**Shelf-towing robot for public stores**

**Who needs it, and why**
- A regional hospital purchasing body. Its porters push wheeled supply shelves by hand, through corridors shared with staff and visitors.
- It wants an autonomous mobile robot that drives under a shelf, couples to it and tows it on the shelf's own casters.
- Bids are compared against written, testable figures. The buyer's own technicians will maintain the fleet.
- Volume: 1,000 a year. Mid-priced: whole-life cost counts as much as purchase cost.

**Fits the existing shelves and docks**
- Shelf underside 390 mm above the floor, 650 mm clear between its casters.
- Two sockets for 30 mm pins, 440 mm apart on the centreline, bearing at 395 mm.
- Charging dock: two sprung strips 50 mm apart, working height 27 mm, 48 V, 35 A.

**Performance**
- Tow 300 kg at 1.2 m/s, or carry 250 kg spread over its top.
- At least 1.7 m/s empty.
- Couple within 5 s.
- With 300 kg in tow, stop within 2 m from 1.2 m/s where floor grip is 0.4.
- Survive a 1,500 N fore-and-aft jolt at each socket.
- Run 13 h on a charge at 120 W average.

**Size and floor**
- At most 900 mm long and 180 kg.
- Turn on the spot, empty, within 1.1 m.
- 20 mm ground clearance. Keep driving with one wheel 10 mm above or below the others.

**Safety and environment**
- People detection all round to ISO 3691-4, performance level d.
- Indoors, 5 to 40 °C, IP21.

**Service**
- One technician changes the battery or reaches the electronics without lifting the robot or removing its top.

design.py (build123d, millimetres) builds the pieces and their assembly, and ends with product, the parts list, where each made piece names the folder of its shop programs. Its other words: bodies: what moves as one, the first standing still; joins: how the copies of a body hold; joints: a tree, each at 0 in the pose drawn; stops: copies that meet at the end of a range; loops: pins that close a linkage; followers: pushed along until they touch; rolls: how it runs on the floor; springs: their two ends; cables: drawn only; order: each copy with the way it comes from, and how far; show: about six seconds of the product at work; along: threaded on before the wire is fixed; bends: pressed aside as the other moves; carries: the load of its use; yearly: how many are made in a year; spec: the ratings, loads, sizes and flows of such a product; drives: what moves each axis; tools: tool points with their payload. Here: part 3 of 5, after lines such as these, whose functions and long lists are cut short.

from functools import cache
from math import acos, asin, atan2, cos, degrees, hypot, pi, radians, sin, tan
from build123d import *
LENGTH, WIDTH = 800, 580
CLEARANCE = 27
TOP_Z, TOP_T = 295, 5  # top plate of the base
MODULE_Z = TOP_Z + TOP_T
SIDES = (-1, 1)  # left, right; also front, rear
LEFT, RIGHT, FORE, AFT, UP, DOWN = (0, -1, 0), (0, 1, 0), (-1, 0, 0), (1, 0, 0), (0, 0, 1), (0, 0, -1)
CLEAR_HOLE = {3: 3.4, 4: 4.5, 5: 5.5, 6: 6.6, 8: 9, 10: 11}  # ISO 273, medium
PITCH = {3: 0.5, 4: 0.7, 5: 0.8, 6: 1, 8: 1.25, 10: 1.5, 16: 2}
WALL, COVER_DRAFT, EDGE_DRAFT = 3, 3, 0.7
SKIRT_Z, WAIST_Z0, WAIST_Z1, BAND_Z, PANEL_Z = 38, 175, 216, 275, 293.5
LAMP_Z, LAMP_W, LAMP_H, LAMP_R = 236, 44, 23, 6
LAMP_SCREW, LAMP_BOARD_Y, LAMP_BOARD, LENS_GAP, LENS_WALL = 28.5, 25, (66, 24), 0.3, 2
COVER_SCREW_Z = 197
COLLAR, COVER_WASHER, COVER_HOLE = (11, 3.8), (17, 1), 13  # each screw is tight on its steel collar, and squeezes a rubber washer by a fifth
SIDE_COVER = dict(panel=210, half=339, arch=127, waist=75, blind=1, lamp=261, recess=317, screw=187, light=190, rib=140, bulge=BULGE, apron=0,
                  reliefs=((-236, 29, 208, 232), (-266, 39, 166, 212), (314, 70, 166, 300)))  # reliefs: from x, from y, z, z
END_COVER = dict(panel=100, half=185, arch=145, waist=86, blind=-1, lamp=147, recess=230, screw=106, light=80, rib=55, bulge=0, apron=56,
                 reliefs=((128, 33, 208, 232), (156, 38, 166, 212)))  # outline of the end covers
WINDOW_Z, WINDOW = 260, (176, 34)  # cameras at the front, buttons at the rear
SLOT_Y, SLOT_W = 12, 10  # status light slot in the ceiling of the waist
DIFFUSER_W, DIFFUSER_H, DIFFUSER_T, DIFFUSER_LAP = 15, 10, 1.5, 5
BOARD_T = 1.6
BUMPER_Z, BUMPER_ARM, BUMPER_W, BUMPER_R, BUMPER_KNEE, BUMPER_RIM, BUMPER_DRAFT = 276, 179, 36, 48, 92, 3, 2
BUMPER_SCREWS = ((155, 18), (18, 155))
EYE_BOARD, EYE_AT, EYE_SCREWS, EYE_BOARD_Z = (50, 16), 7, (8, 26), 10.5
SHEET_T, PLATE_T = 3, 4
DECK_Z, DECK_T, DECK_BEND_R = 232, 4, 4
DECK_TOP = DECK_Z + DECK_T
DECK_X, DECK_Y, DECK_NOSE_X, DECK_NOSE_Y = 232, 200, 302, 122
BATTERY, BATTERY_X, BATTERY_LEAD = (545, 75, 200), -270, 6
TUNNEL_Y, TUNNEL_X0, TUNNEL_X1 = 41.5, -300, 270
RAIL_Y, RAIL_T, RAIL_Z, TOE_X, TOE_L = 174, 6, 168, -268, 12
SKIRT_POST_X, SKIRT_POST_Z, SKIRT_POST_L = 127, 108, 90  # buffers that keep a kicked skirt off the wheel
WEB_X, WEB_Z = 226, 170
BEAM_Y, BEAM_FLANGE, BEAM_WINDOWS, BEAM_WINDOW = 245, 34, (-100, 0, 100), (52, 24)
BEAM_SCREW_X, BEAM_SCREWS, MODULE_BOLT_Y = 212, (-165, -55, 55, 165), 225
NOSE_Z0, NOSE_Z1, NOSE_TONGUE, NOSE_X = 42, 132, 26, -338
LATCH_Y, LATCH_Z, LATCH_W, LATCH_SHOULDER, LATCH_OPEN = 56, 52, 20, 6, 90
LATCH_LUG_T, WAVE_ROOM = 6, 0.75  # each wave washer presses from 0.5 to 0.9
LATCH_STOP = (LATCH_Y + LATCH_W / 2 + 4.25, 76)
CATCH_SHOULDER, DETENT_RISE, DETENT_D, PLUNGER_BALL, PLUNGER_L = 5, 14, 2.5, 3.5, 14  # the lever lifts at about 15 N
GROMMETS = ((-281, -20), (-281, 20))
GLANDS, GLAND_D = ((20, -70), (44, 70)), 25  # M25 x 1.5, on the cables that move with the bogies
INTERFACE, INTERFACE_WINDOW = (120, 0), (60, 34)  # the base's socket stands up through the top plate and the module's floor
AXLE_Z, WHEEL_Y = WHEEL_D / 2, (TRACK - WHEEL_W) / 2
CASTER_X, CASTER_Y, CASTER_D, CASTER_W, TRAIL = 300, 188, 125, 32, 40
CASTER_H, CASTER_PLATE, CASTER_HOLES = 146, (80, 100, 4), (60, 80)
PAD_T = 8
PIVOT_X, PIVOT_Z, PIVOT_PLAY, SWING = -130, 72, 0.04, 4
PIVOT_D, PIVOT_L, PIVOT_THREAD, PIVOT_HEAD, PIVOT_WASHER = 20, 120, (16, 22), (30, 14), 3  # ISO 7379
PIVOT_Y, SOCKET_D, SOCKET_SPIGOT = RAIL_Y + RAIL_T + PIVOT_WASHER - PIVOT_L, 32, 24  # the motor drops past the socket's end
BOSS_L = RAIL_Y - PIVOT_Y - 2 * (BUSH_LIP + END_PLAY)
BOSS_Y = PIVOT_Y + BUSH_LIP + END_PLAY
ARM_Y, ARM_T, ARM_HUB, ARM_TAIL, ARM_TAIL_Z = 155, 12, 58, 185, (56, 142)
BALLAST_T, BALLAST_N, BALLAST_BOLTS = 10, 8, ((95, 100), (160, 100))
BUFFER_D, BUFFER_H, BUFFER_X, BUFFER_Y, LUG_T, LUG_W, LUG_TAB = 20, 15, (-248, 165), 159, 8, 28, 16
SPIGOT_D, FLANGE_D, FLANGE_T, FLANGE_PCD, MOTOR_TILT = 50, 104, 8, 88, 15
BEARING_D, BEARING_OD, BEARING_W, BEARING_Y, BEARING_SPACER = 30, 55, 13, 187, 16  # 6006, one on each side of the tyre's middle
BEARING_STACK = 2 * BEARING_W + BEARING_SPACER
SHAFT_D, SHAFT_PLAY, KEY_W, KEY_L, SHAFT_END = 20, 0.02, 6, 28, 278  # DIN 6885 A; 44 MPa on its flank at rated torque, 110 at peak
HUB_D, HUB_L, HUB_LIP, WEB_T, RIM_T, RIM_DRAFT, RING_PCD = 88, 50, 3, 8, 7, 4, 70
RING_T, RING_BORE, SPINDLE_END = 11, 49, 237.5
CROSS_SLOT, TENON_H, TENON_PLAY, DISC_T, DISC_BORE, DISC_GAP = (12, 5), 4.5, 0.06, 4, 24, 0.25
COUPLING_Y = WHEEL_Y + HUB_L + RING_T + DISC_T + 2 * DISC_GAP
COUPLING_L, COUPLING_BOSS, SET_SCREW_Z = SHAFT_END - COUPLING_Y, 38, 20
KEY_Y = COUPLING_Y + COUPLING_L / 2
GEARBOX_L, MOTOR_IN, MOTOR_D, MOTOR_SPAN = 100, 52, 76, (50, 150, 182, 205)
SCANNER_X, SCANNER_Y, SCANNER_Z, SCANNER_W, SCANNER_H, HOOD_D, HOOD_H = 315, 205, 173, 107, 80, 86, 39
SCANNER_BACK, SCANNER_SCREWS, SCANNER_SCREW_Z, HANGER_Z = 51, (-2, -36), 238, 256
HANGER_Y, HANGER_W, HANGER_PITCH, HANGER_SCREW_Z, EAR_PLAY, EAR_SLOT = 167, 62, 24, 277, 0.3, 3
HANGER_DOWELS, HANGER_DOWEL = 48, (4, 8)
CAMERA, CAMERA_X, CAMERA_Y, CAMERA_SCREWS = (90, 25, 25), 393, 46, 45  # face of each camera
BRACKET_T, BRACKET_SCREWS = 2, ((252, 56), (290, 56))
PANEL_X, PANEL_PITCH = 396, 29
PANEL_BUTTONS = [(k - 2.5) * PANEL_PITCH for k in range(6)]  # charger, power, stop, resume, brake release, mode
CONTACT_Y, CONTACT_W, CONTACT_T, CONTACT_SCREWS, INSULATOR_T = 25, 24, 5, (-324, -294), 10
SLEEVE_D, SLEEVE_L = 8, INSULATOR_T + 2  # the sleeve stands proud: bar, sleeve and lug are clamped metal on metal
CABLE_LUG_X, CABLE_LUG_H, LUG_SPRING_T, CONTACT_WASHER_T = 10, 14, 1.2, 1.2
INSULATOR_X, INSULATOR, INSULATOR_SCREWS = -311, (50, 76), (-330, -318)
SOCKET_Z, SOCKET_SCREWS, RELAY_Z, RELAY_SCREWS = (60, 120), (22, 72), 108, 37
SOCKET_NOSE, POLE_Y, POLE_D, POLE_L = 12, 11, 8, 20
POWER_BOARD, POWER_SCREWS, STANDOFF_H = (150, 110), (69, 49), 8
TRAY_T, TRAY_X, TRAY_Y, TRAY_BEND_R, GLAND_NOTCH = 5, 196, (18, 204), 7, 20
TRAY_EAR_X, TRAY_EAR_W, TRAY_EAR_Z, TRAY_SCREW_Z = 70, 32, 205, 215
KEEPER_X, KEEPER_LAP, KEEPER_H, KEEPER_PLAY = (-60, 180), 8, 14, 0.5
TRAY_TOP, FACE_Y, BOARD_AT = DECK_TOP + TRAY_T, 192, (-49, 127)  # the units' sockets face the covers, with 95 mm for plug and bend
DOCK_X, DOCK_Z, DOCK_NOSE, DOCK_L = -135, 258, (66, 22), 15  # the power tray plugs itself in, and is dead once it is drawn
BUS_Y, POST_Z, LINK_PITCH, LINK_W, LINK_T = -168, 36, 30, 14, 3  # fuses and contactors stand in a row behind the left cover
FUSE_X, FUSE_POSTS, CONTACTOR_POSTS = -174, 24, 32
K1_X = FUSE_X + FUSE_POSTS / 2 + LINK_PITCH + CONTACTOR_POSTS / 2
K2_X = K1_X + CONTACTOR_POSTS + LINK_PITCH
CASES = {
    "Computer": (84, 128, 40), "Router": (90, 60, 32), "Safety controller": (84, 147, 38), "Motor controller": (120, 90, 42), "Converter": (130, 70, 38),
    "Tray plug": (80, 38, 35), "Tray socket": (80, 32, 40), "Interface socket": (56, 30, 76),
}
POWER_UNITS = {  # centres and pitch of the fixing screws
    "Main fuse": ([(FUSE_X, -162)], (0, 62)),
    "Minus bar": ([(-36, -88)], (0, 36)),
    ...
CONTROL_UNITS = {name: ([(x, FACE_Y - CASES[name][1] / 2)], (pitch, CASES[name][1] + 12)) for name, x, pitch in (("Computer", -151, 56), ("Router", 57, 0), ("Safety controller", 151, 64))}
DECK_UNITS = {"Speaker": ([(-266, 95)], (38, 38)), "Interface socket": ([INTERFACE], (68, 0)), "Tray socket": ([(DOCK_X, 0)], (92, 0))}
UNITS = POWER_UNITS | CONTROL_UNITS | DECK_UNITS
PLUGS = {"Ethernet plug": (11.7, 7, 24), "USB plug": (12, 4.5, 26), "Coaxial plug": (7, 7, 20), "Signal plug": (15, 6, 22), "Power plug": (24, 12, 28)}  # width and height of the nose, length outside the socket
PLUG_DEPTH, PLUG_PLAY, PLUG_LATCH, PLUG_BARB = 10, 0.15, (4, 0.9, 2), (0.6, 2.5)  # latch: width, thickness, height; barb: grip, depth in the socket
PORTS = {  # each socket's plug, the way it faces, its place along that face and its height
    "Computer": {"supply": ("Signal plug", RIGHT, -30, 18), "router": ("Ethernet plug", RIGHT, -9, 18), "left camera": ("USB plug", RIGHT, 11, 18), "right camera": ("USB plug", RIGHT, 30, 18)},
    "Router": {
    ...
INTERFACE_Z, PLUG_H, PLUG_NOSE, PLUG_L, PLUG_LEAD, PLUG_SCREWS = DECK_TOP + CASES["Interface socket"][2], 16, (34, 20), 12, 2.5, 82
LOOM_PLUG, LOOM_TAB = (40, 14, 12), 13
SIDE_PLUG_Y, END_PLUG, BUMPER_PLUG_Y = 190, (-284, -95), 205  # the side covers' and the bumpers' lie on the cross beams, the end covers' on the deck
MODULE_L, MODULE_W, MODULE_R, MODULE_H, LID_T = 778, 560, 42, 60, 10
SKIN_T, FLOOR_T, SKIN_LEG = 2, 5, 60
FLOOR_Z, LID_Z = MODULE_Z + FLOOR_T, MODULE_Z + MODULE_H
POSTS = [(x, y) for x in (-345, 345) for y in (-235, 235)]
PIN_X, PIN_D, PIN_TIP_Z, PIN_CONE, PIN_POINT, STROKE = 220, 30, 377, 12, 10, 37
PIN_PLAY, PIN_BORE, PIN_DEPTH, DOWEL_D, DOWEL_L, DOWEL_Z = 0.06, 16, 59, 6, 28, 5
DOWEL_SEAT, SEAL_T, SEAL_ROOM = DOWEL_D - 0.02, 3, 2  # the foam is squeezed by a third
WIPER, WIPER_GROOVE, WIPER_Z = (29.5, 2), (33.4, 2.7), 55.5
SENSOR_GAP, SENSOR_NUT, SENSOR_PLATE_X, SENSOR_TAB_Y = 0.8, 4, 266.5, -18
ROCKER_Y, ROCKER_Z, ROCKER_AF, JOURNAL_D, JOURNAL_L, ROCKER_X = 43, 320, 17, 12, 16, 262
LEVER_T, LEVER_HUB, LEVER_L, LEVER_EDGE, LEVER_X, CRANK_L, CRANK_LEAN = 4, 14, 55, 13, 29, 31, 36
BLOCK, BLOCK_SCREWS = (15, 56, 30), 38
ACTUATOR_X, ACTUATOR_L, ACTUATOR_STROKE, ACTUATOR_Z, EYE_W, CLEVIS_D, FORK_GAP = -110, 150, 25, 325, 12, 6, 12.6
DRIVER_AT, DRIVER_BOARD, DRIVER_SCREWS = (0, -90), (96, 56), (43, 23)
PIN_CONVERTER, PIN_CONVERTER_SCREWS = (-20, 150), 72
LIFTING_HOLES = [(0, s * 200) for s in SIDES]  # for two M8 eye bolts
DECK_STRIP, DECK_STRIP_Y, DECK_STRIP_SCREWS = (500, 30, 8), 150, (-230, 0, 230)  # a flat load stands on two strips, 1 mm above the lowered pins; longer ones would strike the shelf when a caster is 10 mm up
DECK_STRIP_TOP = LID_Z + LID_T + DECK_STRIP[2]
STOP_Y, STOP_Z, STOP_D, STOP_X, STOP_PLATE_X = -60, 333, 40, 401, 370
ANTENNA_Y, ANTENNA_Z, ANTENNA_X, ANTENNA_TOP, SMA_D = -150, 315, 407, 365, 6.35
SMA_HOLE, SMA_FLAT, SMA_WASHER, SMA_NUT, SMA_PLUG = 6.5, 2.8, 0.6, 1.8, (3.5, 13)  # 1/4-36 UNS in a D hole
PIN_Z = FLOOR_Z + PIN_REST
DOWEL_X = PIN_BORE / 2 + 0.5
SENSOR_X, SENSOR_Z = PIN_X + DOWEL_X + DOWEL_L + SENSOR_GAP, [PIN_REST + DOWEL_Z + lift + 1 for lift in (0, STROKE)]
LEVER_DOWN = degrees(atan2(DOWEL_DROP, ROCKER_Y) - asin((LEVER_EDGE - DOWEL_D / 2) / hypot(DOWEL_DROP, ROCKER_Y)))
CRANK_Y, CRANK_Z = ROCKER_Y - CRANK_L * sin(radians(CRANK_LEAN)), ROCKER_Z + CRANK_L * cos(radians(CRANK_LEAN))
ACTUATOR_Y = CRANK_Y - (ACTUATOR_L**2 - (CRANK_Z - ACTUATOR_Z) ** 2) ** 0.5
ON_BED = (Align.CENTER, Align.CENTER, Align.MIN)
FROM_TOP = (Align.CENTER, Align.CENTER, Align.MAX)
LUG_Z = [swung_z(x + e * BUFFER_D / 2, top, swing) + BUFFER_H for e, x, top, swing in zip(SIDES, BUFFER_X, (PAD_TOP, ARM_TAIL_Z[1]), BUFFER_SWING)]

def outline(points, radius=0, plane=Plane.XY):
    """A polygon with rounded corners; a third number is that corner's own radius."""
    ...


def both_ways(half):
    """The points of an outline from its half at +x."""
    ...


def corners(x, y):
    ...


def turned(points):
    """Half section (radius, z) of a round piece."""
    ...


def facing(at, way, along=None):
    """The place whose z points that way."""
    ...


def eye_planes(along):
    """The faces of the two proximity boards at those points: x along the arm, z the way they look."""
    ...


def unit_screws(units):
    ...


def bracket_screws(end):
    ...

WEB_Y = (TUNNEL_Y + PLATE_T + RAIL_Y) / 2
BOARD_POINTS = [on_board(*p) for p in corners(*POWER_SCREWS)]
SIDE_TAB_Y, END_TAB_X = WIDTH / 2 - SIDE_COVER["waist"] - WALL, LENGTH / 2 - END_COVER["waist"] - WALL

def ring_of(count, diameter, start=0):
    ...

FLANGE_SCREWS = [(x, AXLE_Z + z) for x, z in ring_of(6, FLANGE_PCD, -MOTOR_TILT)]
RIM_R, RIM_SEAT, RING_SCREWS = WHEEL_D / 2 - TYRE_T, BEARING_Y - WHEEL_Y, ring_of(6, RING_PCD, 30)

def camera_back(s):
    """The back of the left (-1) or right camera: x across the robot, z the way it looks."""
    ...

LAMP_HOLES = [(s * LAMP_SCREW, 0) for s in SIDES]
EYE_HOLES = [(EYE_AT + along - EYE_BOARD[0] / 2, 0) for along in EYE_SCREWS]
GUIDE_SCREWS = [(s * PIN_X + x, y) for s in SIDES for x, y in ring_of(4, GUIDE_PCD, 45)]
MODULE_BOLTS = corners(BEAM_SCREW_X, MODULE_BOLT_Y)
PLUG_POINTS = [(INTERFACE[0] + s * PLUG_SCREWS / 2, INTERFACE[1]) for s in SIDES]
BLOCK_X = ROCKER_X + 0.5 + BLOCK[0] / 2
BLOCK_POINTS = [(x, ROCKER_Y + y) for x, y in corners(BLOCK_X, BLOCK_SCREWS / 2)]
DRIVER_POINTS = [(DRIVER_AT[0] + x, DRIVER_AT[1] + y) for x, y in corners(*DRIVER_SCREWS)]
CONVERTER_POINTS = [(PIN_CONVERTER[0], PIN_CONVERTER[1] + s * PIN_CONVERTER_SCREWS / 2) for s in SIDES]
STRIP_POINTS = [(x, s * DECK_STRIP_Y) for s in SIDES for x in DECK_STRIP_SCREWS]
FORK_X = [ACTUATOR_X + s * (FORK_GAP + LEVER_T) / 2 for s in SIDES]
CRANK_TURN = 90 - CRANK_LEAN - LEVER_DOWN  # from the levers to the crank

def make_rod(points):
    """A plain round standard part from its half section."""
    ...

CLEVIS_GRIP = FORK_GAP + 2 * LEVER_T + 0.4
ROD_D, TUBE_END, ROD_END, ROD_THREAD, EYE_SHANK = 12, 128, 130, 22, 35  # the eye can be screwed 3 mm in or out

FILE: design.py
def make_battery():
    """From the middle of its plug end, on its underside."""
    length, wide, high = BATTERY
    with BuildPart() as battery:
        with BuildSketch(Plane.YZ):
            RectangleRounded(wide, high, 8, align=(Align.CENTER, Align.MIN))
        extrude(amount=length)
        chamfer(battery.edges().group_by(Axis.X)[0], BATTERY_LEAD)
        with Locations((0, 0, sum(SOCKET_Z) / 2 - CLEARANCE - SHEET_T)):
            Box(2 * SOCKET_NOSE + 2, 44.6, 30.6, mode=Mode.SUBTRACT)  # plug
        with Locations(*[Plane((0, s * POLE_Y, sum(SOCKET_Z) / 2 - CLEARANCE - SHEET_T), z_dir=(-1, 0, 0)) for s in SIDES]):
            Hole(POLE_D / 2, SOCKET_NOSE + POLE_L + 2)  # plus and minus
        with BuildSketch(Plane.XZ):
            with Locations((length, high - 24)):
                RectangleRounded(60, 36, 10)
                RectangleRounded(46, 22, 4, mode=Mode.SUBTRACT)
        extrude(amount=9, both=True)  # pull handle
        with BuildSketch(Plane.XZ.offset(wide / 2)):
            with Locations((length / 2, high / 2)), GridLocations(length / 3 - 8, 1, 3, 1):
                RectangleRounded(length / 3 - 30, high - 50, 8)
        lids = extrude(amount=-1, mode=Mode.SUBTRACT)
        mirror(lids, Plane.XZ, mode=Mode.SUBTRACT)
    return battery.part


def make_battery_socket():
    (low, top), deep = SOCKET_Z, BATTERY_X - TUNNEL_X0
    with BuildPart() as socket:
        with Locations((deep / 2, 0, low)):
            Box(deep, 64, top - low, align=ON_BED)
        with Locations((deep, 0, (low + top) / 2)):
            Box(2 * SOCKET_NOSE, 44, 30)
        chamfer(socket.edges().group_by(Axis.X)[-1], 2)
        with Locations(*[Plane((0, s * SOCKET_SCREWS[0], SOCKET_SCREWS[1]), z_dir=(-1, 0, 0)) for s in SIDES]):
            Hole(5 / 2, 10)
    return socket.part


def make_cable_lug():
    """Ring terminal with its barrel bent up."""
    with BuildPart() as lug:
        with BuildSketch():
            SlotCenterPoint((CABLE_LUG_X / 2, 0), (0, 0), 10)
            Circle(5.3 / 2, mode=Mode.SUBTRACT)
        extrude(amount=1)
        with Locations((CABLE_LUG_X, 0, 0)):
            Cylinder(3.25, CABLE_LUG_H, align=ON_BED)
    return lug.part


def make_socket_contact():
    r = POLE_D / 2
    return make_rod([(0, 0), (r, 0), (r, POLE_L, 2), (0, POLE_L)])


def cased_unit(size, pitch, fins=0, radius=3, terminals=()):
    """A cased unit on a 2 mm foot with its fixing holes; terminals are (x, y, z, length, width, height)."""
    length, wide, high = size
    with BuildPart() as unit:
        with BuildSketch():
            RectangleRounded(max(length - 2, pitch[0] + 11), max(wide - 2, pitch[1] + 11), 3)
            with Locations(*corners(pitch[0] / 2, pitch[1] / 2)):
                Circle(CLEAR_HOLE[4] / 2, mode=Mode.SUBTRACT)
        extrude(amount=2)
        with BuildSketch():
            RectangleRounded(length, wide, radius)
        extrude(amount=high)
        if fins:
            with Locations((0, 0, high)), GridLocations(1, wide / (fins + 1), 1, fins):
                Box(length + 2, wide / (fins + 1) / 2, 5, align=FROM_TOP, mode=Mode.SUBTRACT)
        for x, y, z, *block in terminals:
            with Locations((x, y, z)):
                Box(*block)
    return unit.part


def port_on(unit, name):
    """The mouth of a socket on its unit: z outward, y up."""
    (length, wide, _), (_, way, along, high) = CASES[unit], PORTS[unit][name]
    at = (way[0] * length / 2, along, high) if way[0] else (along, way[1] * wide / 2, high)
    return facing(at, way, Vector(UP).cross(Vector(way)))


def socket_room(kind):
    """What a plug's nose, latch and barb need of its socket."""
    (wide, high, _), (latch, _, rise), (grip, catch), play = PLUGS[kind], PLUG_LATCH, PLUG_BARB, PLUG_PLAY
    top = high / 2 + rise + play
    with BuildPart() as room:
        Box(wide + 2 * play, high + 2 * play, PLUG_DEPTH + play, align=FROM_TOP)
        way = [(0, 0), (top, 0), (top, play - catch), (top + grip + play, play - catch), (top + grip + play, -PLUG_DEPTH - play), (0, -PLUG_DEPTH - play)]
        extrude(outline(way, plane=Plane.YZ), latch / 2 + play, both=True)
    return room.part


def make_plug(kind):
    """Keyed by its latch; z = 0 is the face of its unit."""
    (wide, high, length), (latch, thick, rise), (grip, catch) = PLUGS[kind], PLUG_LATCH, PLUG_BARB
    nose, top = high / 2, high / 2 + rise
    barb = top + PLUG_PLAY + grip
    arm = [(nose, -PLUG_DEPTH), (top - thick, -PLUG_DEPTH), (top, 1 - PLUG_DEPTH), (top, -catch - 2.5), (barb, -catch - 0.5), (barb, -catch), (top, -catch), (top, 10), (top - thick, 10), (top - thick, 1.5 - PLUG_DEPTH), (nose, 1.5 - PLUG_DEPTH)]
    with BuildPart() as plug:
        Box(wide, high, PLUG_DEPTH, align=FROM_TOP)
        with BuildSketch():
            with Locations((0, -0.75)):
                RectangleRounded(wide + 3, high + 1.5, 1)
        extrude(amount=length)
        extrude(outline(arm, plane=Plane.YZ), latch / 2, both=True)
    return plug.part


def socketed_unit(unit, fins=0):
    case, rooms = cased_unit(CASES[unit], UNITS[unit][1], fins), [port_on(unit, name) * socket_room(kind) for name, (kind, *_) in PORTS[unit].items()]
    with BuildPart() as socketed:
        add(case)
        add(rooms, mode=Mode.SUBTRACT)
    return socketed.part


def make_computer():
    return socketed_unit("Computer", 13)


def make_motor_controller():
    return socketed_unit("Motor controller", 9)


def make_converter():
    return cased_unit(CASES["Converter"], UNITS["Converter"][1], 7)


def make_router():
    return socketed_unit("Router")


def with_posts(unit, pitch, y=0):
    """A unit with two M5 terminal posts on its top."""
    with BuildPart() as posted:
        add(unit)
        with Locations((0, y, POST_Z)), GridLocations(pitch, 1, 2, 1):
            Box(LINK_W, LINK_W, 6, align=FROM_TOP)
            Hole(5 / 2, 10)
    return posted.part


def post_threads(pitch, y=0):
    return [thread(5, (s * pitch / 2, y, POST_Z), (s * pitch / 2, y, POST_Z - 10)) for s in SIDES]


def make_contactor():
    return with_posts(cased_unit((52, 38, POST_Z - 4), UNITS["Contactor"][1], radius=12), CONTACTOR_POSTS)


FUSE_POST_Y = BUS_Y - UNITS["Main fuse"][0][0][1]


def make_main_fuse():
    """Its four blade fuses pull out toward the left cover."""
    blades = [(-13, -31, 16, 9, 14, 29), *[(x, -30, z, 11, 12, 4) for x, z in ((13, 8), (13, 16), (13, 24))]]
    return with_posts(cased_unit((44, 50, POST_Z - 4), UNITS["Main fuse"][1], terminals=blades), FUSE_POSTS, FUSE_POST_Y)


def make_precharge_relay():
    return cased_unit((28, 28, 26), UNITS["Precharge relay"][1])


def make_precharge_resistor():
    return cased_unit((28, 16, 15), UNITS["Precharge resistor"][1], 3, 1)


def make_pin_converter():
    return cased_unit((128, 60, 25), (0, PIN_CONVERTER_SCREWS))


POWER_LUG = (22, 4)  # end and height of its barrel


def make_power_lug():
    end, r = POWER_LUG
    with BuildPart() as lug:
        with BuildSketch():
            SlotCenterPoint((4, 0), (0, 0), 11)
            Circle(5.3 / 2, mode=Mode.SUBTRACT)
        extrude(amount=LINK_T)
        with BuildSketch(Plane.YZ.offset(end)):
            with Locations((0, r)):
                Circle(r)
        extrude(amount=-13)
    return lug.part


def make_minus_bar():
    return cased_unit((60, 24, 16), UNITS["Minus bar"][1], terminals=[(0, 0, 26, 58, 14, 20)])


def make_charge_relay():
    return cased_unit((40, 62, 32), (0, 2 * RELAY_SCREWS))


def make_speaker():
    pitch = UNITS["Speaker"][1]
    with BuildPart() as speaker:
        with BuildSketch():
            RectangleRounded(pitch[0] + 10, pitch[1] + 10, 5)
            with GridLocations(*pitch, 2, 2):
                Circle(CLEAR_HOLE[4] / 2, mode=Mode.SUBTRACT)
        extrude(amount=2)
        revolve(turned([(0, 2), (20, 2), (13, 10), (13, 18), (0, 18)]), Axis.Z)
        Cone(17, 5, 6, align=ON_BED, mode=Mode.SUBTRACT)
    return speaker.part


def make_safety_controller():
    return socketed_unit("Safety controller")


def keyed_nose(size, plane, play=0):
    """Section of a blind-mate plug, keyed by its two cut corners."""
    x, y = size[0] / 2 + play, size[1] / 2 + play
    return outline([(-x, -y), (x, -y), (x, y - 4), (x - 4, y), (4 - x, y), (-x, y - 4)], plane=plane)


def make_interface_socket():
    case, top = cased_unit(CASES["Interface socket"], UNITS["Interface socket"][1]), INTERFACE_Z - DECK_TOP
    with BuildPart() as socket:
        add(case)
        chamfer(socket.edges().group_by(Axis.Z)[-1], PLUG_LEAD)  # finds the window in the module's floor
        extrude(keyed_nose(PLUG_NOSE, Plane.XY.offset(top), 0.2), -PLUG_L - 1, mode=Mode.SUBTRACT)
    return socket.part


def make_interface_plug():
    """Stands on two legs over the window in the module's floor, and docks as the module is lowered; z = 0 is the socket's top."""
    leg, floor, foot, wide = INTERFACE_WINDOW[0] / 2 + 1, FLOOR_Z - INTERFACE_Z, PLUG_SCREWS / 2 + 6, CASES["Interface socket"][1]
    with BuildPart() as plug:
        extrude(outline(both_ways([(leg, 0), (leg, floor), (foot, floor), (foot, floor + 2), (leg + 4, floor + 2), (leg + 4, PLUG_H, 3)]), plane=Plane.XZ), wide / 2, both=True)
        extrude(keyed_nose(PLUG_NOSE, Plane.XY), -PLUG_L)
        chamfer(plug.edges().group_by(Axis.Z)[0], PLUG_LEAD)
        with GridLocations(PLUG_SCREWS, 1, 2, 1):
            Hole(CLEAR_HOLE[4] / 2)
    return plug.part


def make_tray_socket():
    case, mouth = cased_unit(CASES["Tray socket"], UNITS["Tray socket"][1]), Plane((0, -CASES["Tray socket"][1] / 2, DOCK_Z - DECK_TOP), x_dir=AFT, z_dir=LEFT)
    with BuildPart() as socket:
        add(case)
        extrude(keyed_nose(DOCK_NOSE, mouth, 0.2), -DOCK_L, mode=Mode.SUBTRACT)
    return socket.part


def make_tray_plug():
    case, root = cased_unit(CASES["Tray plug"], UNITS["Tray plug"][1]), Plane((0, CASES["Tray plug"][1] / 2, DOCK_Z - TRAY_TOP), x_dir=AFT, z_dir=LEFT)
    with BuildPart() as plug:
        add(case)
        extrude(keyed_nose(DOCK_NOSE, root), -DOCK_L)
        chamfer(plug.edges().group_by(Axis.Y)[-1], PLUG_LEAD)
    return plug.part

def make_loom_connector():
    length, wide, high = LOOM_PLUG
    with BuildPart() as connector:
        Box(length / 2, wide, high, align=(Align.MAX, Align.CENTER, Align.MIN))
        with Locations((0, 0, high / 2)):
            Box(length / 2, wide - 2, high - 2, align=(Align.MIN, Align.CENTER, Align.CENTER))
        with Locations((0, 0, high - 1)):
            Box(14, 4, 2.5, align=ON_BED)  # latch
        with BuildSketch():
            with Locations((0, LOOM_TAB / 2)):
                RectangleRounded(12, LOOM_TAB + 12, 3)
            with Locations((0, LOOM_TAB)):
                Circle(CLEAR_HOLE[4] / 2, mode=Mode.SUBTRACT)
        extrude(amount=2)
    return connector.part


def make_panel_button(knob=0):
    """For a 22.3 mm hole; the panel's face is z = 0."""
    with BuildPart() as button:
        revolve(turned([(0, -30), (9, -30), (9, -14), (11, -14), (11, 0), (12.5, 0), (12.5, 1), (11, 2), (8.5, 2), (8.5, 1.5), (8, 1.5), (8, 2.5), (0, 2.5)]), Axis.Z)
        if knob:
            Box(4, 15, knob, align=ON_BED)
    return button.part


def make_charger_inlet():
    """For a 22.3 mm hole; its three sockets lie deep in the insulator."""
    with BuildPart() as inlet:
        revolve(turned([(0, -30), (9, -30), (9, -14), (11, -14), (11, 0), (12.5, 0), (12.5, 2), (9.5, 2), (9.5, -8), (7.5, -8), (7.5, 1), (0, 1)]), Axis.Z)
        with Locations((0, 0, 1)), PolarLocations(4, 3):
            Hole(1.3, 9)
    return inlet.part


def make_stop_button():
    top = STOP_X - STOP_PLATE_X
    return make_rod([(0, -16), (11, -16), (11, 0), (15, 0), (15, 10), (12, 10), (12, top - 16), (STOP_D / 2, top - 13, 2), (STOP_D / 2, top - 1.5, 3), (0, top)])


def make_stop_contacts():
    with BuildPart() as block:
        Box(32, 38, 44, align=FROM_TOP)
        Hole(22 / 2, 13)
    return block.part


def make_antenna_socket():
    """SMA bulkhead jack: z = 0 is the inner face of the wall."""
    with BuildPart() as jack:
        with BuildSketch():
            RegularPolygon(4, 6, major_radius=False)
        extrude(amount=-2.5)
        Cylinder(2, 10, align=FROM_TOP)
        with BuildSketch():
            Circle(SMA_D / 2)
            split(bisect_by=Plane.XZ.offset(0.05 - SMA_FLAT), keep=Keep.TOP)
        extrude(amount=10)
    return jack.part


def make_antenna_plug():
    start, end = SMA_PLUG
    return make_rod([(SMA_D / 2, start), (4.5, start), (4.5, end), (0, end), (0, 10 - SKIN_T), (SMA_D / 2, 10 - SKIN_T)])


def make_antenna():
    """Hinged whip on its plug: z rearward, y up."""
    knee, high = ANTENNA_X - MODULE_L / 2, ANTENNA_TOP - ANTENNA_Z
    with BuildPart() as whip:
        with Locations((0, 0, SMA_PLUG[1])):
            Cylinder(4, knee - SMA_PLUG[1], align=ON_BED)
        with Locations((0, 0, knee)):
            Sphere(4.6)
            Cone(3.8, 2.8, high, rotation=(-84, 0, 0), align=ON_BED)
    return whip.part


SENSOR_L = 38


def make_pin_sensor():
    return make_rod([(0, 0), (4, 0), (4, 30), (3, 30), (2.5, SENSOR_L), (0, SENSOR_L)])


def make_light_strip(cover):
    with BuildPart() as strip:
        Box(2 * cover["light"], 10, 0.6, align=FROM_TOP)
        with GridLocations(20, 1, cover["light"] // 10, 1):
            Box(5, 5, 2, align=FROM_TOP)
    return strip.part


# Every machine screw gets thread lock, but for those that bear on PC-ABS, on a board or on a terminal, or have a lock nut.
SCREWS = {
    "Top plate screw": "ISO10642 M5x12",
    "Guide screw": "ISO10642 M5x16",
    "Contact screw": "ISO10642 M5x30",
    "Deck screw": "ISO10642 M8x20",
    "Strip screw": "ISO10642 M5x16",
    "Socket screw": "ISO7380 M5x12",
    "Insulator screw": "ISO7380 M4x12",
    "Scanner screw": "ISO7380 M5x12",
    "Hanger screw": "ISO7380 M5x10", "Terminal screw": "ISO7380 M5x10", "Tray screw": "ISO7380 M5x10",
    "Bumper screw": "ISO7380 M4x8",
    "Caster screw, thread lock": "ISO7380 M8x12",
    "Unit screw, thread lock": "ISO7380 M4x6", "Relay screw": "ISO7380 M4x6", "Connector screw": "ISO7380 M4x6", "Converter screw": "ISO7380 M4x6", "Plug screw": "ISO7380 M4x6", "Bracket screw, thread lock": "ISO7380 M4x6",
    "Board screw": "ISO7380 M3x6",
    "Camera screw, thread lock": "ISO7380 M3x5",
    "Spindle screw": "ISO4762 M6x30",
    "Ring screw": "ISO10642 M6x25",
    "Ballast bolt": "ISO4762 M10x90",
    "Module bolt": "ISO10642 M8x90",
    "Block screw": "ISO4762 M4x35",
    "Lever stop screw": "ISO4762 M5x8",
    "Lamp screw": "TAPPING 2.9x9.5",
    "Proximity screw": "TAPPING 2.2x6.5",
}

# ================================================================ where each copy stands
MOTOR_WAY = (-cos(radians(MOTOR_TILT)), 0, sin(radians(MOTOR_TILT)))
HALF_TURNS = [Rot(0, 0, 0), Rot(0, 0, 180)]
CASTERS = [(e * CASTER_X, s * CASTER_Y) for e in SIDES for s in SIDES]  # front left, front right, rear left, rear right
SIDE_AT = [turn * Pos(0, -WIDTH / 2, 0) for turn in HALF_TURNS]
END_AT = [turn * Rot(0, 0, -90) * Pos(0, -LENGTH / 2, 0) for turn in HALF_TURNS]
COVERS = [(at, SIDE_COVER) for at in SIDE_AT] + [(at, END_COVER) for at in END_AT]
BUMPER_AT = [facing((x, y, BUMPER_Z), UP, (-x, 0, 0) if x * y > 0 else (0, -y, 0)) for x, y in corners(LENGTH / 2, WIDTH / 2)]
SCANNER_AT = [turn * Pos(-SCANNER_X, -SCANNER_Y, 0) * Rot(0, 0, 135) for turn in HALF_TURNS]
CAMERA_AT = [Location(camera_back(s)) for s in SIDES]
ACTUATOR_TILT = atan2(CRANK_Z - ACTUATOR_Z, CRANK_Y - ACTUATOR_Y)
ACTUATOR_WAY = (0, cos(ACTUATOR_TILT), sin(ACTUATOR_TILT))
ACTUATOR_AT = facing((ACTUATOR_X, ACTUATOR_Y, ACTUATOR_Z), (0, -ACTUATOR_WAY[2], ACTUATOR_WAY[1]), ACTUATOR_WAY)
CLEVIS_AT = [facing((ACTUATOR_X + FORK_GAP / 2 + LEVER_T, y, z), AFT, UP) for y, z in ((ACTUATOR_Y, ACTUATOR_Z), (CRANK_Y, CRANK_Z))]
LINKS = [(K1_X + s * (CONTACTOR_POSTS + LINK_PITCH) / 2, BUS_Y) for s in SIDES]
TERMINALS = [(x + s * pitch / 2, BUS_Y) for x, pitch in ((FUSE_X, FUSE_POSTS), (K1_X, CONTACTOR_POSTS), (K2_X, CONTACTOR_POSTS)) for s in SIDES]
LINK_Z, BEAM_MIDDLE = TRAY_TOP + POST_Z, (DECK_TOP + TOP_Z) / 2
LOOM_AT = [turn * at for at in (facing((DECK_X, -SIDE_PLUG_Y, BEAM_MIDDLE), AFT, LEFT), facing((*END_PLUG, DECK_TOP), UP, FORE)) for turn in HALF_TURNS]
LOOM_AT += [facing((e * (DECK_X - SHEET_T), s * BUMPER_PLUG_Y, BEAM_MIDDLE), (-e, 0, 0), (0, e, 0)) for e in SIDES for s in SIDES]
BUTTONS_AT = [facing((PANEL_X, y, WINDOW_Z), AFT, UP) for y in PANEL_BUTTONS]
ANTENNA_AT = facing((MODULE_L / 2, ANTENNA_Y, ANTENNA_Z), AFT, (0, 1, 0))
RELAY_AT = facing((TUNNEL_X0 - PLATE_T, 0, RELAY_Z), FORE, UP)
LATCH_X = TUNNEL_X1 + LATCH_LUG_T
BOARD_Z, DRIVER_Z = TRAY_TOP + STANDOFF_H, FLOOR_Z + STANDOFF_H
UNIT_SEATS = ((POWER_UNITS, TRAY_TOP), (CONTROL_UNITS, TRAY_TOP), (DECK_UNITS, DECK_TOP))
PORT_AT = {(unit, name): Pos(*UNITS[unit][0][0], TRAY_TOP) * port_on(unit, name) for unit in PORTS for name in PORTS[unit]}


def upright(s, y, t):
    """A plate in the robot's x and z, from y to y + t on that side."""
    return Location(Plane.XZ.offset(y if s < 0 else -y - t))


def outboard(s, y, x=0, z=AXLE_Z, along=UP):
    return facing((x, s * y, z), (0, s, 0), along)


def motor_at(s):
    return facing((0, s * (ARM_Y - MOTOR_IN), AXLE_Z), MOTOR_WAY, (MOTOR_WAY[2], 0, -MOTOR_WAY[0]))


def on_rocker(x, turn=0):
    a = radians(LEVER_DOWN + turn)
    return facing((x, ROCKER_Y, ROCKER_Z), FORE, (0, -cos(a), sin(a)))


def diffuser_at(at):
    return at * Pos(0, SLOT_Y, WAIST_Z1 + WALL - SLOT_Y * tan(radians(COVER_DRAFT))) * Rot(-COVER_DRAFT, 0, 0) * Pos(0, 0, DIFFUSER_H / 2)


def level(points, z, way=UP):
    return [facing((x, y, z), way, AFT) for x, y in points]


def both(place):
    return [place(s) for s in SIDES]


LAMPS = [at * facing((s * cover["lamp"], LAMP_BOARD_Y, LAMP_Z), (0, -1, 0), (-s, 0, 0)) for at, cover in COVERS for s in SIDES]
EYES = [at * Location(face.offset(-BOARD_T)) for at in BUMPER_AT for face in eye_planes(EYE_BOARD[0] / 2 - EYE_AT)]
EAR_SEATS = [at * facing((s * (SCANNER_W / 2 + EAR_PLAY + SHEET_T), y, SCANNER_SCREW_Z), (s, 0, 0), UP) for at in SCANNER_AT for s in SIDES for y in SCANNER_SCREWS]
COVER_SCREWS = [at * facing((s * cover["screw"], cover["waist"] + WALL, COVER_SCREW_Z), (0, -1, 0), AFT) for at, cover in COVERS for s in SIDES]
CONTACT_STUDS, CABLE_LUG_Z = [(x, s * CONTACT_Y) for s in SIDES for x in CONTACT_SCREWS], NOSE_Z0 - INSULATOR_T + SLEEVE_L
PINS = [(s * PIN_X, 0) for s in SIDES]
FLIP = Rot(180, 0, 0)
BUMPER_SEATS = [at * Pos(x, y, TOP_Z - BUMPER_Z - WALL) * FLIP for at in BUMPER_AT for x, y in BUMPER_SCREWS]

PLACES = {
    "Deck": [Pos(0, 0, DECK_Z)],
    "Tunnel wall": both(lambda s: upright(s, TUNNEL_Y, PLATE_T)),
    "Pivot socket": both(lambda s: outboard(s, TUNNEL_Y + PLATE_T, PIVOT_X, PIVOT_Z)),
    "Battery rail": [Pos((BATTERY_X + TUNNEL_X1) / 2, 0, CLEARANCE)],
    "Side rail": both(lambda s: upright(s, RAIL_Y, RAIL_T)),
    "Web": [facing((e * (WEB_X + PLATE_T / 2) - s * PLATE_T / 2, s * WEB_Y, 0), (s, 0, 0), (0, s, 0)) for e in SIDES for s in SIDES],
    "Cross beam": [turn * facing((-DECK_X, 0, (DECK_TOP + TOP_Z) / 2), AFT, (0, 1, 0)) for turn in HALF_TURNS],
    "Rear caster pad": both(lambda s: facing((CASTER_X, s * CASTER_Y, CASTER_H + PAD_T / 2), (0, 0, s), AFT)),
    "Stop lug": [facing((x, s * BUFFER_Y, z), UP, (s, 0, 0)) for s in SIDES for x, z in zip(BUFFER_X, LUG_Z)],
    "Nose plate": [facing((TUNNEL_X0, 0, 0), FORE, (0, -1, 0))],
    "Tray keeper": [facing((x, 0, DECK_TOP), AFT, RIGHT) for x in KEEPER_X],
    "Lever lug": both(lambda s: facing((TUNNEL_X1 + LATCH_LUG_T / 2, 0, 0), (s, 0, 0), (0, s, 0))),
    "Cover clinch nut": [at * Pos(0, 0, -DECK_T) * FLIP for at in COVER_SCREWS],
    "Beam clinch nut": [turn * at for turn in HALF_TURNS for at in (*level([(-BEAM_SCREW_X, y) for y in BEAM_SCREWS], TOP_Z - SHEET_T, DOWN), *both(lambda s: facing((SHEET_T - DECK_X, s * HANGER_PITCH / 2 - HANGER_Y, HANGER_SCREW_Z), AFT, UP)))],
    "Module weld nut": level(MODULE_BOLTS, TOP_Z - SHEET_T, DOWN),
    "Rubber buffer": [Pos(x, s * BUFFER_Y, z) for s in SIDES for x, z in zip(BUFFER_X, LUG_Z)],
    "Deck grommet": level(GROMMETS, DECK_Z),
    "Window grommet": [turn * facing((-DECK_X, y, (DECK_TOP + TOP_Z) / 2), FORE, (0, 1, 0)) for turn in HALF_TURNS for y in BEAM_WINDOWS],
    "Motor cable gland": level(GLANDS, DECK_Z),
    "Gland nut": level(GLANDS, DECK_TOP),
    "Skirt post": [outboard(s, RAIL_Y + RAIL_T, e * SKIRT_POST_X, SKIRT_POST_Z) for s in SIDES for e in SIDES],
    "Skirt buffer": [outboard(s, RAIL_Y + RAIL_T + SKIRT_POST_L, e * SKIRT_POST_X, SKIRT_POST_Z) * FLIP for s in SIDES for e in SIDES],
    "Top plate": [Pos(0, 0, TOP_Z)],
    "Top plate screw": level([(s * BEAM_SCREW_X, y) for s in SIDES for y in BEAM_SCREWS], MODULE_Z),
    # bogies
    "Bogie arm": both(lambda s: upright(s, ARM_Y, ARM_T)),
    "Pivot boss": both(lambda s: outboard(s, BOSS_Y, PIVOT_X, PIVOT_Z)),
    "Front caster pad": both(lambda s: facing((-CASTER_X, s * CASTER_Y, CASTER_H + PAD_T / 2), (0, 0, s), AFT)),
    "Pivot bush": [at for s in SIDES for at in (outboard(s, BOSS_Y, PIVOT_X, PIVOT_Z) * FLIP, outboard(s, BOSS_Y + BOSS_L, PIVOT_X, PIVOT_Z))],
    "Pivot pin": both(lambda s: outboard(s, PIVOT_Y, PIVOT_X, PIVOT_Z)),
    "Pivot washer": both(lambda s: outboard(s, RAIL_Y + RAIL_T, PIVOT_X, PIVOT_Z)),
    "Ballast plate": [upright(s, ARM_Y - (k + 1) * BALLAST_T, BALLAST_T) for s in SIDES for k in range(BALLAST_N)],
    "Ballast bolt": [outboard(s, ARM_Y - BALLAST_N * BALLAST_T, x, z) * FLIP for s in SIDES for x, z in BALLAST_BOLTS],
    "Drive gearbox": both(lambda s: outboard(s, ARM_Y, along=MOTOR_WAY)),
    "Gearbox shaft": both(lambda s: outboard(s, ARM_Y)),
    "Drive motor": both(motor_at),
    "Drive brake": both(motor_at),
    "Drive encoder": both(motor_at),
    "Wheel spindle": both(lambda s: outboard(s, ARM_Y + ARM_T, along=MOTOR_WAY)),
    "Spindle screw": [outboard(s, ARM_Y + ARM_T + FLANGE_T, x, z) for s in SIDES for x, z in FLANGE_SCREWS],
    "Wheel bearing inner ring": [outboard(s, BEARING_Y + k * (BEARING_STACK - BEARING_W)) for s in SIDES for k in (0, 1)],
    "Wheel bearing outer ring": [outboard(s, BEARING_Y + k * (BEARING_STACK - BEARING_W)) for s in SIDES for k in (0, 1)],
    "Bearing spacer": both(lambda s: outboard(s, BEARING_Y + BEARING_W)),
    "Bearing lock nut": both(lambda s: outboard(s, BEARING_Y + BEARING_STACK)),
    "Wheel rim": both(lambda s: outboard(s, WHEEL_Y)),
    "Drive tyre": both(lambda s: outboard(s, WHEEL_Y)),
    "Drive ring": both(lambda s: outboard(s, WHEEL_Y + HUB_L)),
    "Ring screw": [outboard(s, WHEEL_Y + HUB_L + RING_T) * Pos(x, y, 0) for s in SIDES for x, y in RING_SCREWS],
    "Coupling disc": both(lambda s: outboard(s, COUPLING_Y - DISC_GAP - DISC_T / 2)),
    "Shaft key": both(lambda s: outboard(s, KEY_Y)),
    "Coupling hub": both(lambda s: outboard(s, COUPLING_Y)),
    "Hub set screw": level([(0, s * (COUPLING_Y + SET_SCREW_Z)) for s in SIDES], AXLE_Z + SHAFT_D / 2 + 2.5 + 6),
    "Caster plate": level(CASTERS, 0),
    "Caster fork": level(CASTERS, 0),
    "Caster wheel": [facing((x + TRAIL, y, CASTER_D / 2), (0, 1, 0), AFT) for x, y in CASTERS],
    "Caster tread": [facing((x + TRAIL, y, CASTER_D / 2), (0, 1, 0), AFT) for x, y in CASTERS],
    "Caster screw, thread lock": level([(x + u, y + v) for x, y in CASTERS for u, v in corners(CASTER_HOLES[0] / 2, CASTER_HOLES[1] / 2)], CASTER_H - CASTER_PLATE[2], DOWN),
    # battery and charging
    "Battery": [Pos(BATTERY_X, 0, CLEARANCE + SHEET_T)],
    "Battery socket": [Pos(TUNNEL_X0, 0, 0)],
    "Socket contact": both(lambda s: facing((BATTERY_X + SOCKET_NOSE, s * POLE_Y, sum(SOCKET_Z) / 2), AFT, UP)),
    "Socket screw": [facing((TUNNEL_X0 - PLATE_T, s * SOCKET_SCREWS[0], SOCKET_SCREWS[1]), FORE, UP) for s in SIDES],
    "Battery lever": [facing((LATCH_X + WAVE_ROOM, -LATCH_Y, LATCH_Z), AFT, (0, 1, 0))],
    "Lever shoulder screw": [facing((LATCH_X, -LATCH_Y, LATCH_Z), AFT, UP)],
    "Lever catch screw": [facing((LATCH_X, LATCH_Y, LATCH_Z), AFT, UP)],
    **{name: [facing((LATCH_X, LATCH_Y, LATCH_Z + DETENT_RISE), AFT, UP)] for name in ("Ball plunger", "Plunger ball")},
    "Lever wave washer": [facing((x, -LATCH_Y, LATCH_Z), AFT, UP) for x in (LATCH_X, LATCH_X + WAVE_ROOM + PLATE_T)],
    "Lever shim": [facing((LATCH_X + 2 * WAVE_ROOM + PLATE_T, -LATCH_Y, LATCH_Z), AFT, UP)],
    "Lever stop screw": [facing((LATCH_X, -LATCH_STOP[0], LATCH_STOP[1]), AFT, UP)],
    "Contact insulator": [Pos(INSULATOR_X, 0, NOSE_Z0 - INSULATOR_T)],
    "Insulator screw": level([(x, 0) for x in INSULATOR_SCREWS], NOSE_Z0 + PLATE_T),
    "Charging contact": both(lambda s: Pos(sum(CONTACT_SCREWS) / 2, s * CONTACT_Y, CLEARANCE)),
    "Contact screw": level(CONTACT_STUDS, CLEARANCE, DOWN),
    "Contact sleeve": level(CONTACT_STUDS[::2], NOSE_Z0 - INSULATOR_T),
    "Cable lug": level(CONTACT_STUDS[::2], CABLE_LUG_Z),
    "Lug spring washer": level(CONTACT_STUDS[::2], CABLE_LUG_Z + 1),
    "Contact washer": level(CONTACT_STUDS[1::2], NOSE_Z0),
    "Contact nut": level(CONTACT_STUDS[::2], CABLE_LUG_Z + 1 + LUG_SPRING_T) + level(CONTACT_STUDS[1::2], NOSE_Z0 + CONTACT_WASHER_T),
    "Charge relay": [RELAY_AT],
    "Relay screw": both(lambda s: RELAY_AT * Pos(0, s * RELAY_SCREWS, 2)),
    # electrics on the trays and the deck
    "Power tray": [Pos(0, 0, DECK_TOP)],
    "Control tray": [Pos(0, 0, DECK_TOP)],
    "Tray screw": [outboard(s, SIDE_TAB_Y + TRAY_T, e * TRAY_EAR_X, TRAY_SCREW_Z) for s in SIDES for e in SIDES],
    **{name: level(centres, z) for units, z in UNIT_SEATS for name, (centres, _) in units.items()},
    "Unit screw, thread lock": [at for units, z in UNIT_SEATS for at in level(unit_screws(units), z + 2)],
    **{kind: [at for (unit, name), at in PORT_AT.items() if PORTS[unit][name][0] == kind] for kind in PLUGS},
    "Bus link": level(LINKS, LINK_Z),
    "Power lug": [facing((*at, LINK_Z), UP, way) for at, way in ((TERMINALS[0], (0, 1, 0)), (TERMINALS[-1], AFT))],
    "Terminal washer": level(TERMINALS, LINK_Z + LINK_T),
    "Terminal screw": level(TERMINALS, LINK_Z + LINK_T + 0.5),
    "Loom connector": LOOM_AT,
    "Connector screw": [at * Pos(0, LOOM_TAB, 2) for at in LOOM_AT],
    "Board spacer": level(BOARD_POINTS, TRAY_TOP) + level(DRIVER_POINTS, FLOOR_Z),
    "Power board": [Pos(*BOARD_AT, BOARD_Z) * Rot(0, 0, 90)],
    "Board screw": level(BOARD_POINTS, BOARD_Z + BOARD_T) + level(DRIVER_POINTS, DRIVER_Z + BOARD_T),
    "Scanner bracket": [at * Pos(0, 0, HANGER_Z) for at in SCANNER_AT],
    "Safety laser scanner": [at * Pos(0, 0, SCANNER_Z + SCANNER_H) for at in SCANNER_AT],
    "Scanner washer": EAR_SEATS,
    "Scanner screw": [at * Pos(0, 0, 1) for at in EAR_SEATS],
    "Hanger dowel": [turn * facing((SHEET_T - DECK_X, -HANGER_Y + s * HANGER_DOWELS / 2, HANGER_SCREW_Z), FORE, UP) for turn in HALF_TURNS for s in SIDES],
    "Hanger screw": [turn * facing((-DECK_X - SHEET_T, -HANGER_Y + s * HANGER_PITCH / 2, HANGER_SCREW_Z), FORE, UP) for turn in HALF_TURNS for s in SIDES],
    "Camera bracket": [Pos(0, 0, DECK_TOP)],
    "Depth camera": CAMERA_AT,
    "Camera screw, thread lock": [at * Pos(s * CAMERA_SCREWS / 2, 0, -BRACKET_T) * FLIP for at in CAMERA_AT for s in SIDES],
    "Control panel": [Pos(0, 0, DECK_TOP)],
    "Bracket screw, thread lock": level(bracket_screws(-1) + bracket_screws(1), DECK_TOP + BRACKET_T),
    "Charger inlet": BUTTONS_AT[:1],
    "Panel button": BUTTONS_AT[1:4],
    "Brake release switch": BUTTONS_AT[4:5],
    "Mode key switch": BUTTONS_AT[5:],
    "Button nut": [at * Pos(0, 0, -BRACKET_T) * FLIP for at in BUTTONS_AT],
    # covers and lights
    "Side cover": SIDE_AT,
    "End cover": END_AT,
    "Cover screw": COVER_SCREWS,
    "Cover washer": [at * Pos(0, 0, COLLAR[1] - COVER_WASHER[1]) for at in COVER_SCREWS],
    "Lamp lens": [at * Pos(0, 0, LENS_GAP) for at in LAMPS],
    "Lamp board": [at * Pos(0, 0, -BOARD_T) for at in LAMPS],
    "Lamp screw": [at * Pos(x, y, -BOARD_T) * FLIP for at in LAMPS for x, y in LAMP_HOLES],
    "Side diffuser": [diffuser_at(at) for at in SIDE_AT],
    "End diffuser": [diffuser_at(at) for at in END_AT],
    "Side light strip": [diffuser_at(at) * Pos(0, 0, DIFFUSER_H / 2 - DIFFUSER_T) for at in SIDE_AT],
    "End light strip": [diffuser_at(at) * Pos(0, 0, DIFFUSER_H / 2 - DIFFUSER_T) for at in END_AT],
    "Corner bumper": BUMPER_AT,
    "Bumper spring washer": BUMPER_SEATS,
    "Bumper screw": [at * Pos(0, 0, 0.5) for at in BUMPER_SEATS],
    "Proximity board": EYES,
    "Proximity screw": [at * Pos(x, y, 0) * FLIP for at in EYES for x, y in EYE_HOLES],
    # pin module
    "Module floor": [Pos(0, 0, MODULE_Z)],
    "Module side": both(lambda s: facing((0, s * MODULE_W / 2, MODULE_Z + MODULE_H / 2), (0, -s, 0), (s, 0, 0))),
    "Module front": [facing((-MODULE_L / 2, 0, MODULE_Z + MODULE_H / 2), AFT, (0, 1, 0))],
    "Module rear": [facing((MODULE_L / 2 - SKIN_T, 0, MODULE_Z + MODULE_H / 2), AFT, (0, 1, 0))],
    "Deck post": level(POSTS, FLOOR_Z),
    "Bolt post": level(MODULE_BOLTS, FLOOR_Z),
    "Actuator ear": [facing((x, ACTUATOR_Y, FLOOR_Z), AFT, (0, 1, 0)) for x in FORK_X],
    "Stop button plate": [facing((STOP_PLATE_X - PLATE_T, STOP_Y, FLOOR_Z), AFT, (0, 1, 0))],
    "Sensor bracket": [facing((e * SENSOR_PLATE_X, 0, FLOOR_Z), AFT, (0, 1, 0)) for e in SIDES],
    "Module bolt": level(MODULE_BOLTS, LID_Z + LID_T),
    "Interface plug": level([INTERFACE], INTERFACE_Z),
    "Plug screw": level(PLUG_POINTS, FLOOR_Z + 2),
    "Pin converter": level([PIN_CONVERTER], FLOOR_Z),
    "Converter screw": level(CONVERTER_POINTS, FLOOR_Z + 2),
    "Module deck": [Pos(0, 0, LID_Z)],
    "Deck screw": level(POSTS, LID_Z + LID_T),
    "Lifting plug": level(LIFTING_HOLES, LID_Z + LID_T),
    "Deck strip": level([(0, s * DECK_STRIP_Y) for s in SIDES], LID_Z + LID_T),
    "Strip screw": level(STRIP_POINTS, DECK_STRIP_TOP),
    "Pin guide": level(PINS, FLOOR_Z),
    "Guide screw": level(GUIDE_SCREWS + PINS, MODULE_Z, DOWN),
    "Pin wiper": level(PINS, FLOOR_Z + WIPER_Z + WIPER_GROOVE[1] / 2),
    "Guide seal": level(PINS, LID_Z - SEAL_ROOM),
    "Shelf pin": level(PINS, PIN_Z),
    "Pin dowel": [facing((x + s * DOWEL_X, 0, PIN_Z + DOWEL_Z), (s, 0, 0), UP) for x, _ in PINS for s in SIDES],
    "Pin spring": level(PINS, FLOOR_Z),
    "Spring mandrel": level(PINS, FLOOR_Z),
    "Pin sensor": [facing((e * SENSOR_X, 0, FLOOR_Z + z), (e, 0, 0), UP) for e in SIDES for z in SENSOR_Z],
    "Sensor nut": [facing((e * (SENSOR_PLATE_X + PLATE_T / 2), 0, FLOOR_Z + z), (e, 0, 0), (0, 1, 0)) for e in SIDES for z in SENSOR_Z],
    "Rocker shaft": [on_rocker(0)],
    "Pin lever": [on_rocker(x + s * (LEVER_X + LEVER_T / 2)) for x, _ in PINS for s in SIDES],
    "Rocker crank": [on_rocker(x, CRANK_TURN) for x in FORK_X],
    "Bearing block": both(lambda s: Pos(s * BLOCK_X, ROCKER_Y, FLOOR_Z)),
    "Block washer": level(BLOCK_POINTS, FLOOR_Z + BLOCK[2]),
    "Block screw": level(BLOCK_POINTS, FLOOR_Z + BLOCK[2] + 0.8),
    "Pin actuator": [ACTUATOR_AT],
    "Actuator rod": [ACTUATOR_AT],
    "Rod eye": [ACTUATOR_AT * Pos(ACTUATOR_L, 0, 0)],
    "Rod nut": [ACTUATOR_AT * facing((ROD_END, 0, 0), AFT, UP)],
    "Clevis pin": CLEVIS_AT,
    "Clevis clip": [at * Pos(0, 0, -CLEVIS_GRIP - 0.725) * Rot(0, 0, 180) for at in CLEVIS_AT],
    "Pin driver board": [Pos(*DRIVER_AT, DRIVER_Z)],
    "Emergency stop button": [facing((STOP_PLATE_X, STOP_Y, STOP_Z), AFT, UP)],
    "Stop contact block": [facing((STOP_PLATE_X - PLATE_T, STOP_Y, STOP_Z), AFT, UP)],
    "Antenna socket": [ANTENNA_AT * Pos(0, 0, -SKIN_T)],
    "Antenna washer": [ANTENNA_AT],
    "Antenna nut": [ANTENNA_AT * Pos(0, 0, SMA_WASHER)],
    "Antenna plug": [ANTENNA_AT],
    "Antenna": [ANTENNA_AT],
}
PLACES["Scanner base"] = PLACES["Scanner window"] = PLACES["Safety laser scanner"]


def placed(name, piece):
    return [at * piece for at in PLACES[name]]


def every(*names):
    return [f"{name}-{k + 1}" for name in names for k in range(len(PLACES[name]))]


def share(k, parts, *names):
    """The k-th of so many equal shares of each piece's copies: 0 of 2 is the left or the front one."""
    return [copy for name in names for n, copy in enumerate(every(name)) if n * parts // len(PLACES[name]) == k]


def plugs_of(unit):
    """The copies of the plugs in a unit's sockets."""
    return [copy for kind in PLUGS for copy, (owner, _) in zip(every(kind), [key for key in PORT_AT if PORTS[key[0]][key[1]][0] == kind]) if owner == unit]


def screws_of(units):
    """The copies of the screws that hold these units."""
    owners = [owner for owner, _ in UNIT_SEATS for _ in unit_screws(owner)]
    return [copy for copy, owner in zip(every("Unit screw, thread lock"), owners) if owner is units]


# ================================================================ pieces
def made(material, finish, **more):
    return dict(material=material, finish=finish, **more)


def bought(name, finish=None, grams=None, **more):
    return {"bought": name, **({"finish": finish} if finish else {}), **({"grams": grams} if grams else {}), **more}


def thread(d, start, end, male=False, pitch=None):
    return {"male": male, "d": d, "pitch": pitch or PITCH[d], "from": list(start), "to": list(end)}


STEEL, BLACK, GREY, ZINC, DARK = "mild steel S235", "#1c1c1c paint", "#5d6468 plastic", "zinc steel", "#161616 plastic"
STRONG_STEEL = "structural steel S355"
GEAR_MOTOR = "brushless servo gear motor 48 V 500 W 3000 rpm, bevel planetary gearbox 16:1, 24 N m, with 1 N m spring brake, dual-channel encoder and shaft seal"
PLUNGER = "spring ball plunger M6 x 14, 11 to 18 N over 1 mm, thread lock"
CASTER = "swivel caster 125 x 32, polyurethane tread, sealed ball bearings, toe guard, 200 kg"
BEARING = "deep groove ball bearing 6006-2RS 30 x 55 x 13"
SCANNER = "safety laser scanner nanoScan3, 275 degrees, 24 V 4 W"
ACTUATOR = "self-locking screw actuator 24 V 35 W, 800 N, 25 mm stroke, with limit switches and Hall encoder"
ANTENNA = "hinged WLAN antenna 2.4 / 5 GHz, RP-SMA"
SOCKET = "floating blind-mate battery socket 60 V 80 A with two power pins, CAN and wake contacts"
STOP_SWITCH = "emergency stop switch 40 mm, turn to release, two positively opening contacts 24 V 3 A"
BUTTON_THREAD = [thread(22, (0, 0, 0), (0, 0, -14), True, 1)]

PIECES = {
    **{name: made(STEEL, BLACK) for name in ("Deck", "Tunnel wall", "Pivot socket", "Battery rail", "Side rail", "Web", "Cross beam", "Rear caster pad", "Stop lug", "Nose plate", "Lever lug", "Tray keeper", "Bogie arm", "Pivot boss", "Front caster pad")},
    **{name: made(STEEL, "#30312f paint") for name in ("Module side", "Module front", "Module rear", "Deck post", "Bolt post", "Actuator ear", "Stop button plate", "Sensor bracket")},
    **{name: made(STEEL, ZINC) for name in ("Module deck", "Ballast plate", "Battery lever", "Scanner bracket", "Camera bracket", "Pin lever", "Rocker crank")},
    "Module floor": made(STRONG_STEEL, "#30312f paint"),  # 55 MPa under a guide before its neck meets the deck
    "Rocker shaft": made(STRONG_STEEL, ZINC),  # 176 MPa at the actuator's rated force
    "Control panel": made(STEEL, BLACK),
    **{name: made("aluminium 5052-H32", "aluminium") for name in ("Top plate", "Power tray", "Control tray", "Deck strip")},
    "Wheel spindle": made("steel C45", "blackened steel"),
    "Drive ring": made("steel C45", "blackened steel"),
    "Coupling hub": made("steel C45", "blackened steel"),
    "Coupling disc": made("acetal (POM)", DARK),
    "Wheel rim": made("aluminium A356", "#27405c paint"),
    "Drive tyre": made("TPU", "#27405c plastic"),
    "Charging contact": made("copper", "nickel"),
    "Bus link": made("copper", "nickel"),
    "Contact insulator": made("phenolic laminate", "#3a2418 plastic"),
    "Side cover": made("PC-ABS", GREY),
    "End cover": made("PC-ABS", GREY),
    "Corner bumper": made("PC-ABS", "#232323 plastic"),
    "Lamp lens": made("PC", "#ffe9e6 plastic"),
    "Side diffuser": made("PC", "white plastic"),
    "End diffuser": made("PC", "white plastic"),
    **{name: made("FR4", "green") for name in ("Power board", "Lamp board", "Proximity board", "Pin driver board")},
    "Shelf pin": made("steel C45", "chrome"),
    "Pin guide": made("phosphor bronze", "bronze"),
    "Pin spring": made("spring steel", "steel"),
    "Spring mandrel": made("acetal (POM)", "white plastic"),
    "Bearing block": made("acetal (POM)", "white plastic"),
    # drives, bearings and casters
    "Drive gearbox": bought(GEAR_MOTOR, "aluminium", 2000, threads=[thread(6, (x, y, 0), (x, y, -12.5)) for x, y in ring_of(6, FLANGE_PCD)]),
    "Gearbox shaft": bought(GEAR_MOTOR, "steel", 450),
    "Drive motor": bought(GEAR_MOTOR, BLACK, 2100),
    "Drive brake": bought(GEAR_MOTOR, ZINC, 600),
    "Drive encoder": bought(GEAR_MOTOR, DARK, 100),
    "Wheel bearing inner ring": bought(BEARING, "steel", 40),
    "Wheel bearing outer ring": bought(BEARING, "steel", 76),
    "Bearing lock nut": bought("bearing nut DIN 981 KM6 M30 x 1.5, thread lock", "steel", 43, threads=[thread(BEARING_D, (0, 0, 0), (0, 0, 7), pitch=1.5)]),
    "Bearing spacer": bought("ground steel spacer ring 30 x 36 x 16", "steel", 38),
    "Shaft key": bought("parallel key DIN 6885 A 6 x 6 x 28", "steel", 8),
    "Pivot pin": bought("ground shoulder screw ISO 7379 20 x M16 x 120, 12.9, thread lock", "blackened steel", 395, threads=[thread(PIVOT_THREAD[0], (0, 0, 0), (0, 0, -PIVOT_THREAD[1]), True)]),
    "Pivot bush": bought("flanged sintered bronze bush 20 x 25 r7 x 20", "bronze", 30, material="sintered bronze"),
    **{name: bought("rubber buffer 20 x 15 with M6 stud", "black rubber", 12, material="rubber NR", threads=[thread(6, (0, 0, 0), (0, 0, LUG_T), True)]) for name in ("Rubber buffer", "Skirt buffer")},
    "Caster plate": bought(CASTER, "blackened steel", 380),
    "Caster fork": bought(CASTER, BLACK, 560),
    "Caster wheel": bought(CASTER, DARK, 260),
    "Caster tread": bought(CASTER, "#a9b0bd plastic", 100),
    "Pin actuator": bought(ACTUATOR, DARK, 620),
    "Actuator rod": bought(ACTUATOR, "stainless steel", 60, threads=[thread(8, (ROD_END, 0, 0), (ROD_END - ROD_THREAD, 0, 0), pitch=1)]),
    "Rod eye": bought("threaded rod eye M8 x 1, 6 mm bore, 12 wide", "stainless steel", 22, threads=[thread(8, (-9, 0, 0), (-EYE_SHANK, 0, 0), True, 1)]),
    "Pin wiper": bought(f"ORING {WIPER[0]}x{WIPER[1]}"),
    "Guide seal": bought("closed-cell EPDM foam ring 44 x 54 x 3", "black rubber", 1, material="foam"),
    # electrics
    "Battery": bought("lithium NMC battery 48 V 50 Ah 2340 Wh, with protection board, precharge and thermistor; a charger's voltage wakes it", "#2a2c2e paint", 14000),
    "Battery socket": bought(SOCKET, DARK, 200, threads=[thread(5, (0, s * SOCKET_SCREWS[0], SOCKET_SCREWS[1]), (10, s * SOCKET_SCREWS[0], SOCKET_SCREWS[1])) for s in SIDES]),
    "Socket contact": bought(SOCKET, "nickel", 10),
    "Charge relay": bought("charging interface, two-pole relay 60 V 40 A with 24 V coil and fuse", DARK, 240),
    "Main fuse": bought("fuse holder 58 V with blade fuses: 60 A main, 10 A converter, 15 A charger, 5 A module", "#b3261e plastic", 120, threads=post_threads(FUSE_POSTS, FUSE_POST_Y)),
    "Minus bar": bought("bus bar 100 A on insulator", "copper", 110),
    "Contactor": bought("DC contactor 60 V 100 A, 24 V 3 W coil with suppressor and mirror contact", DARK, 190, threads=post_threads(CONTACTOR_POSTS)),
    "Precharge relay": bought("relay 60 V 10 A, 24 V 1 W coil with suppressor, force-guided contacts", DARK, 40),
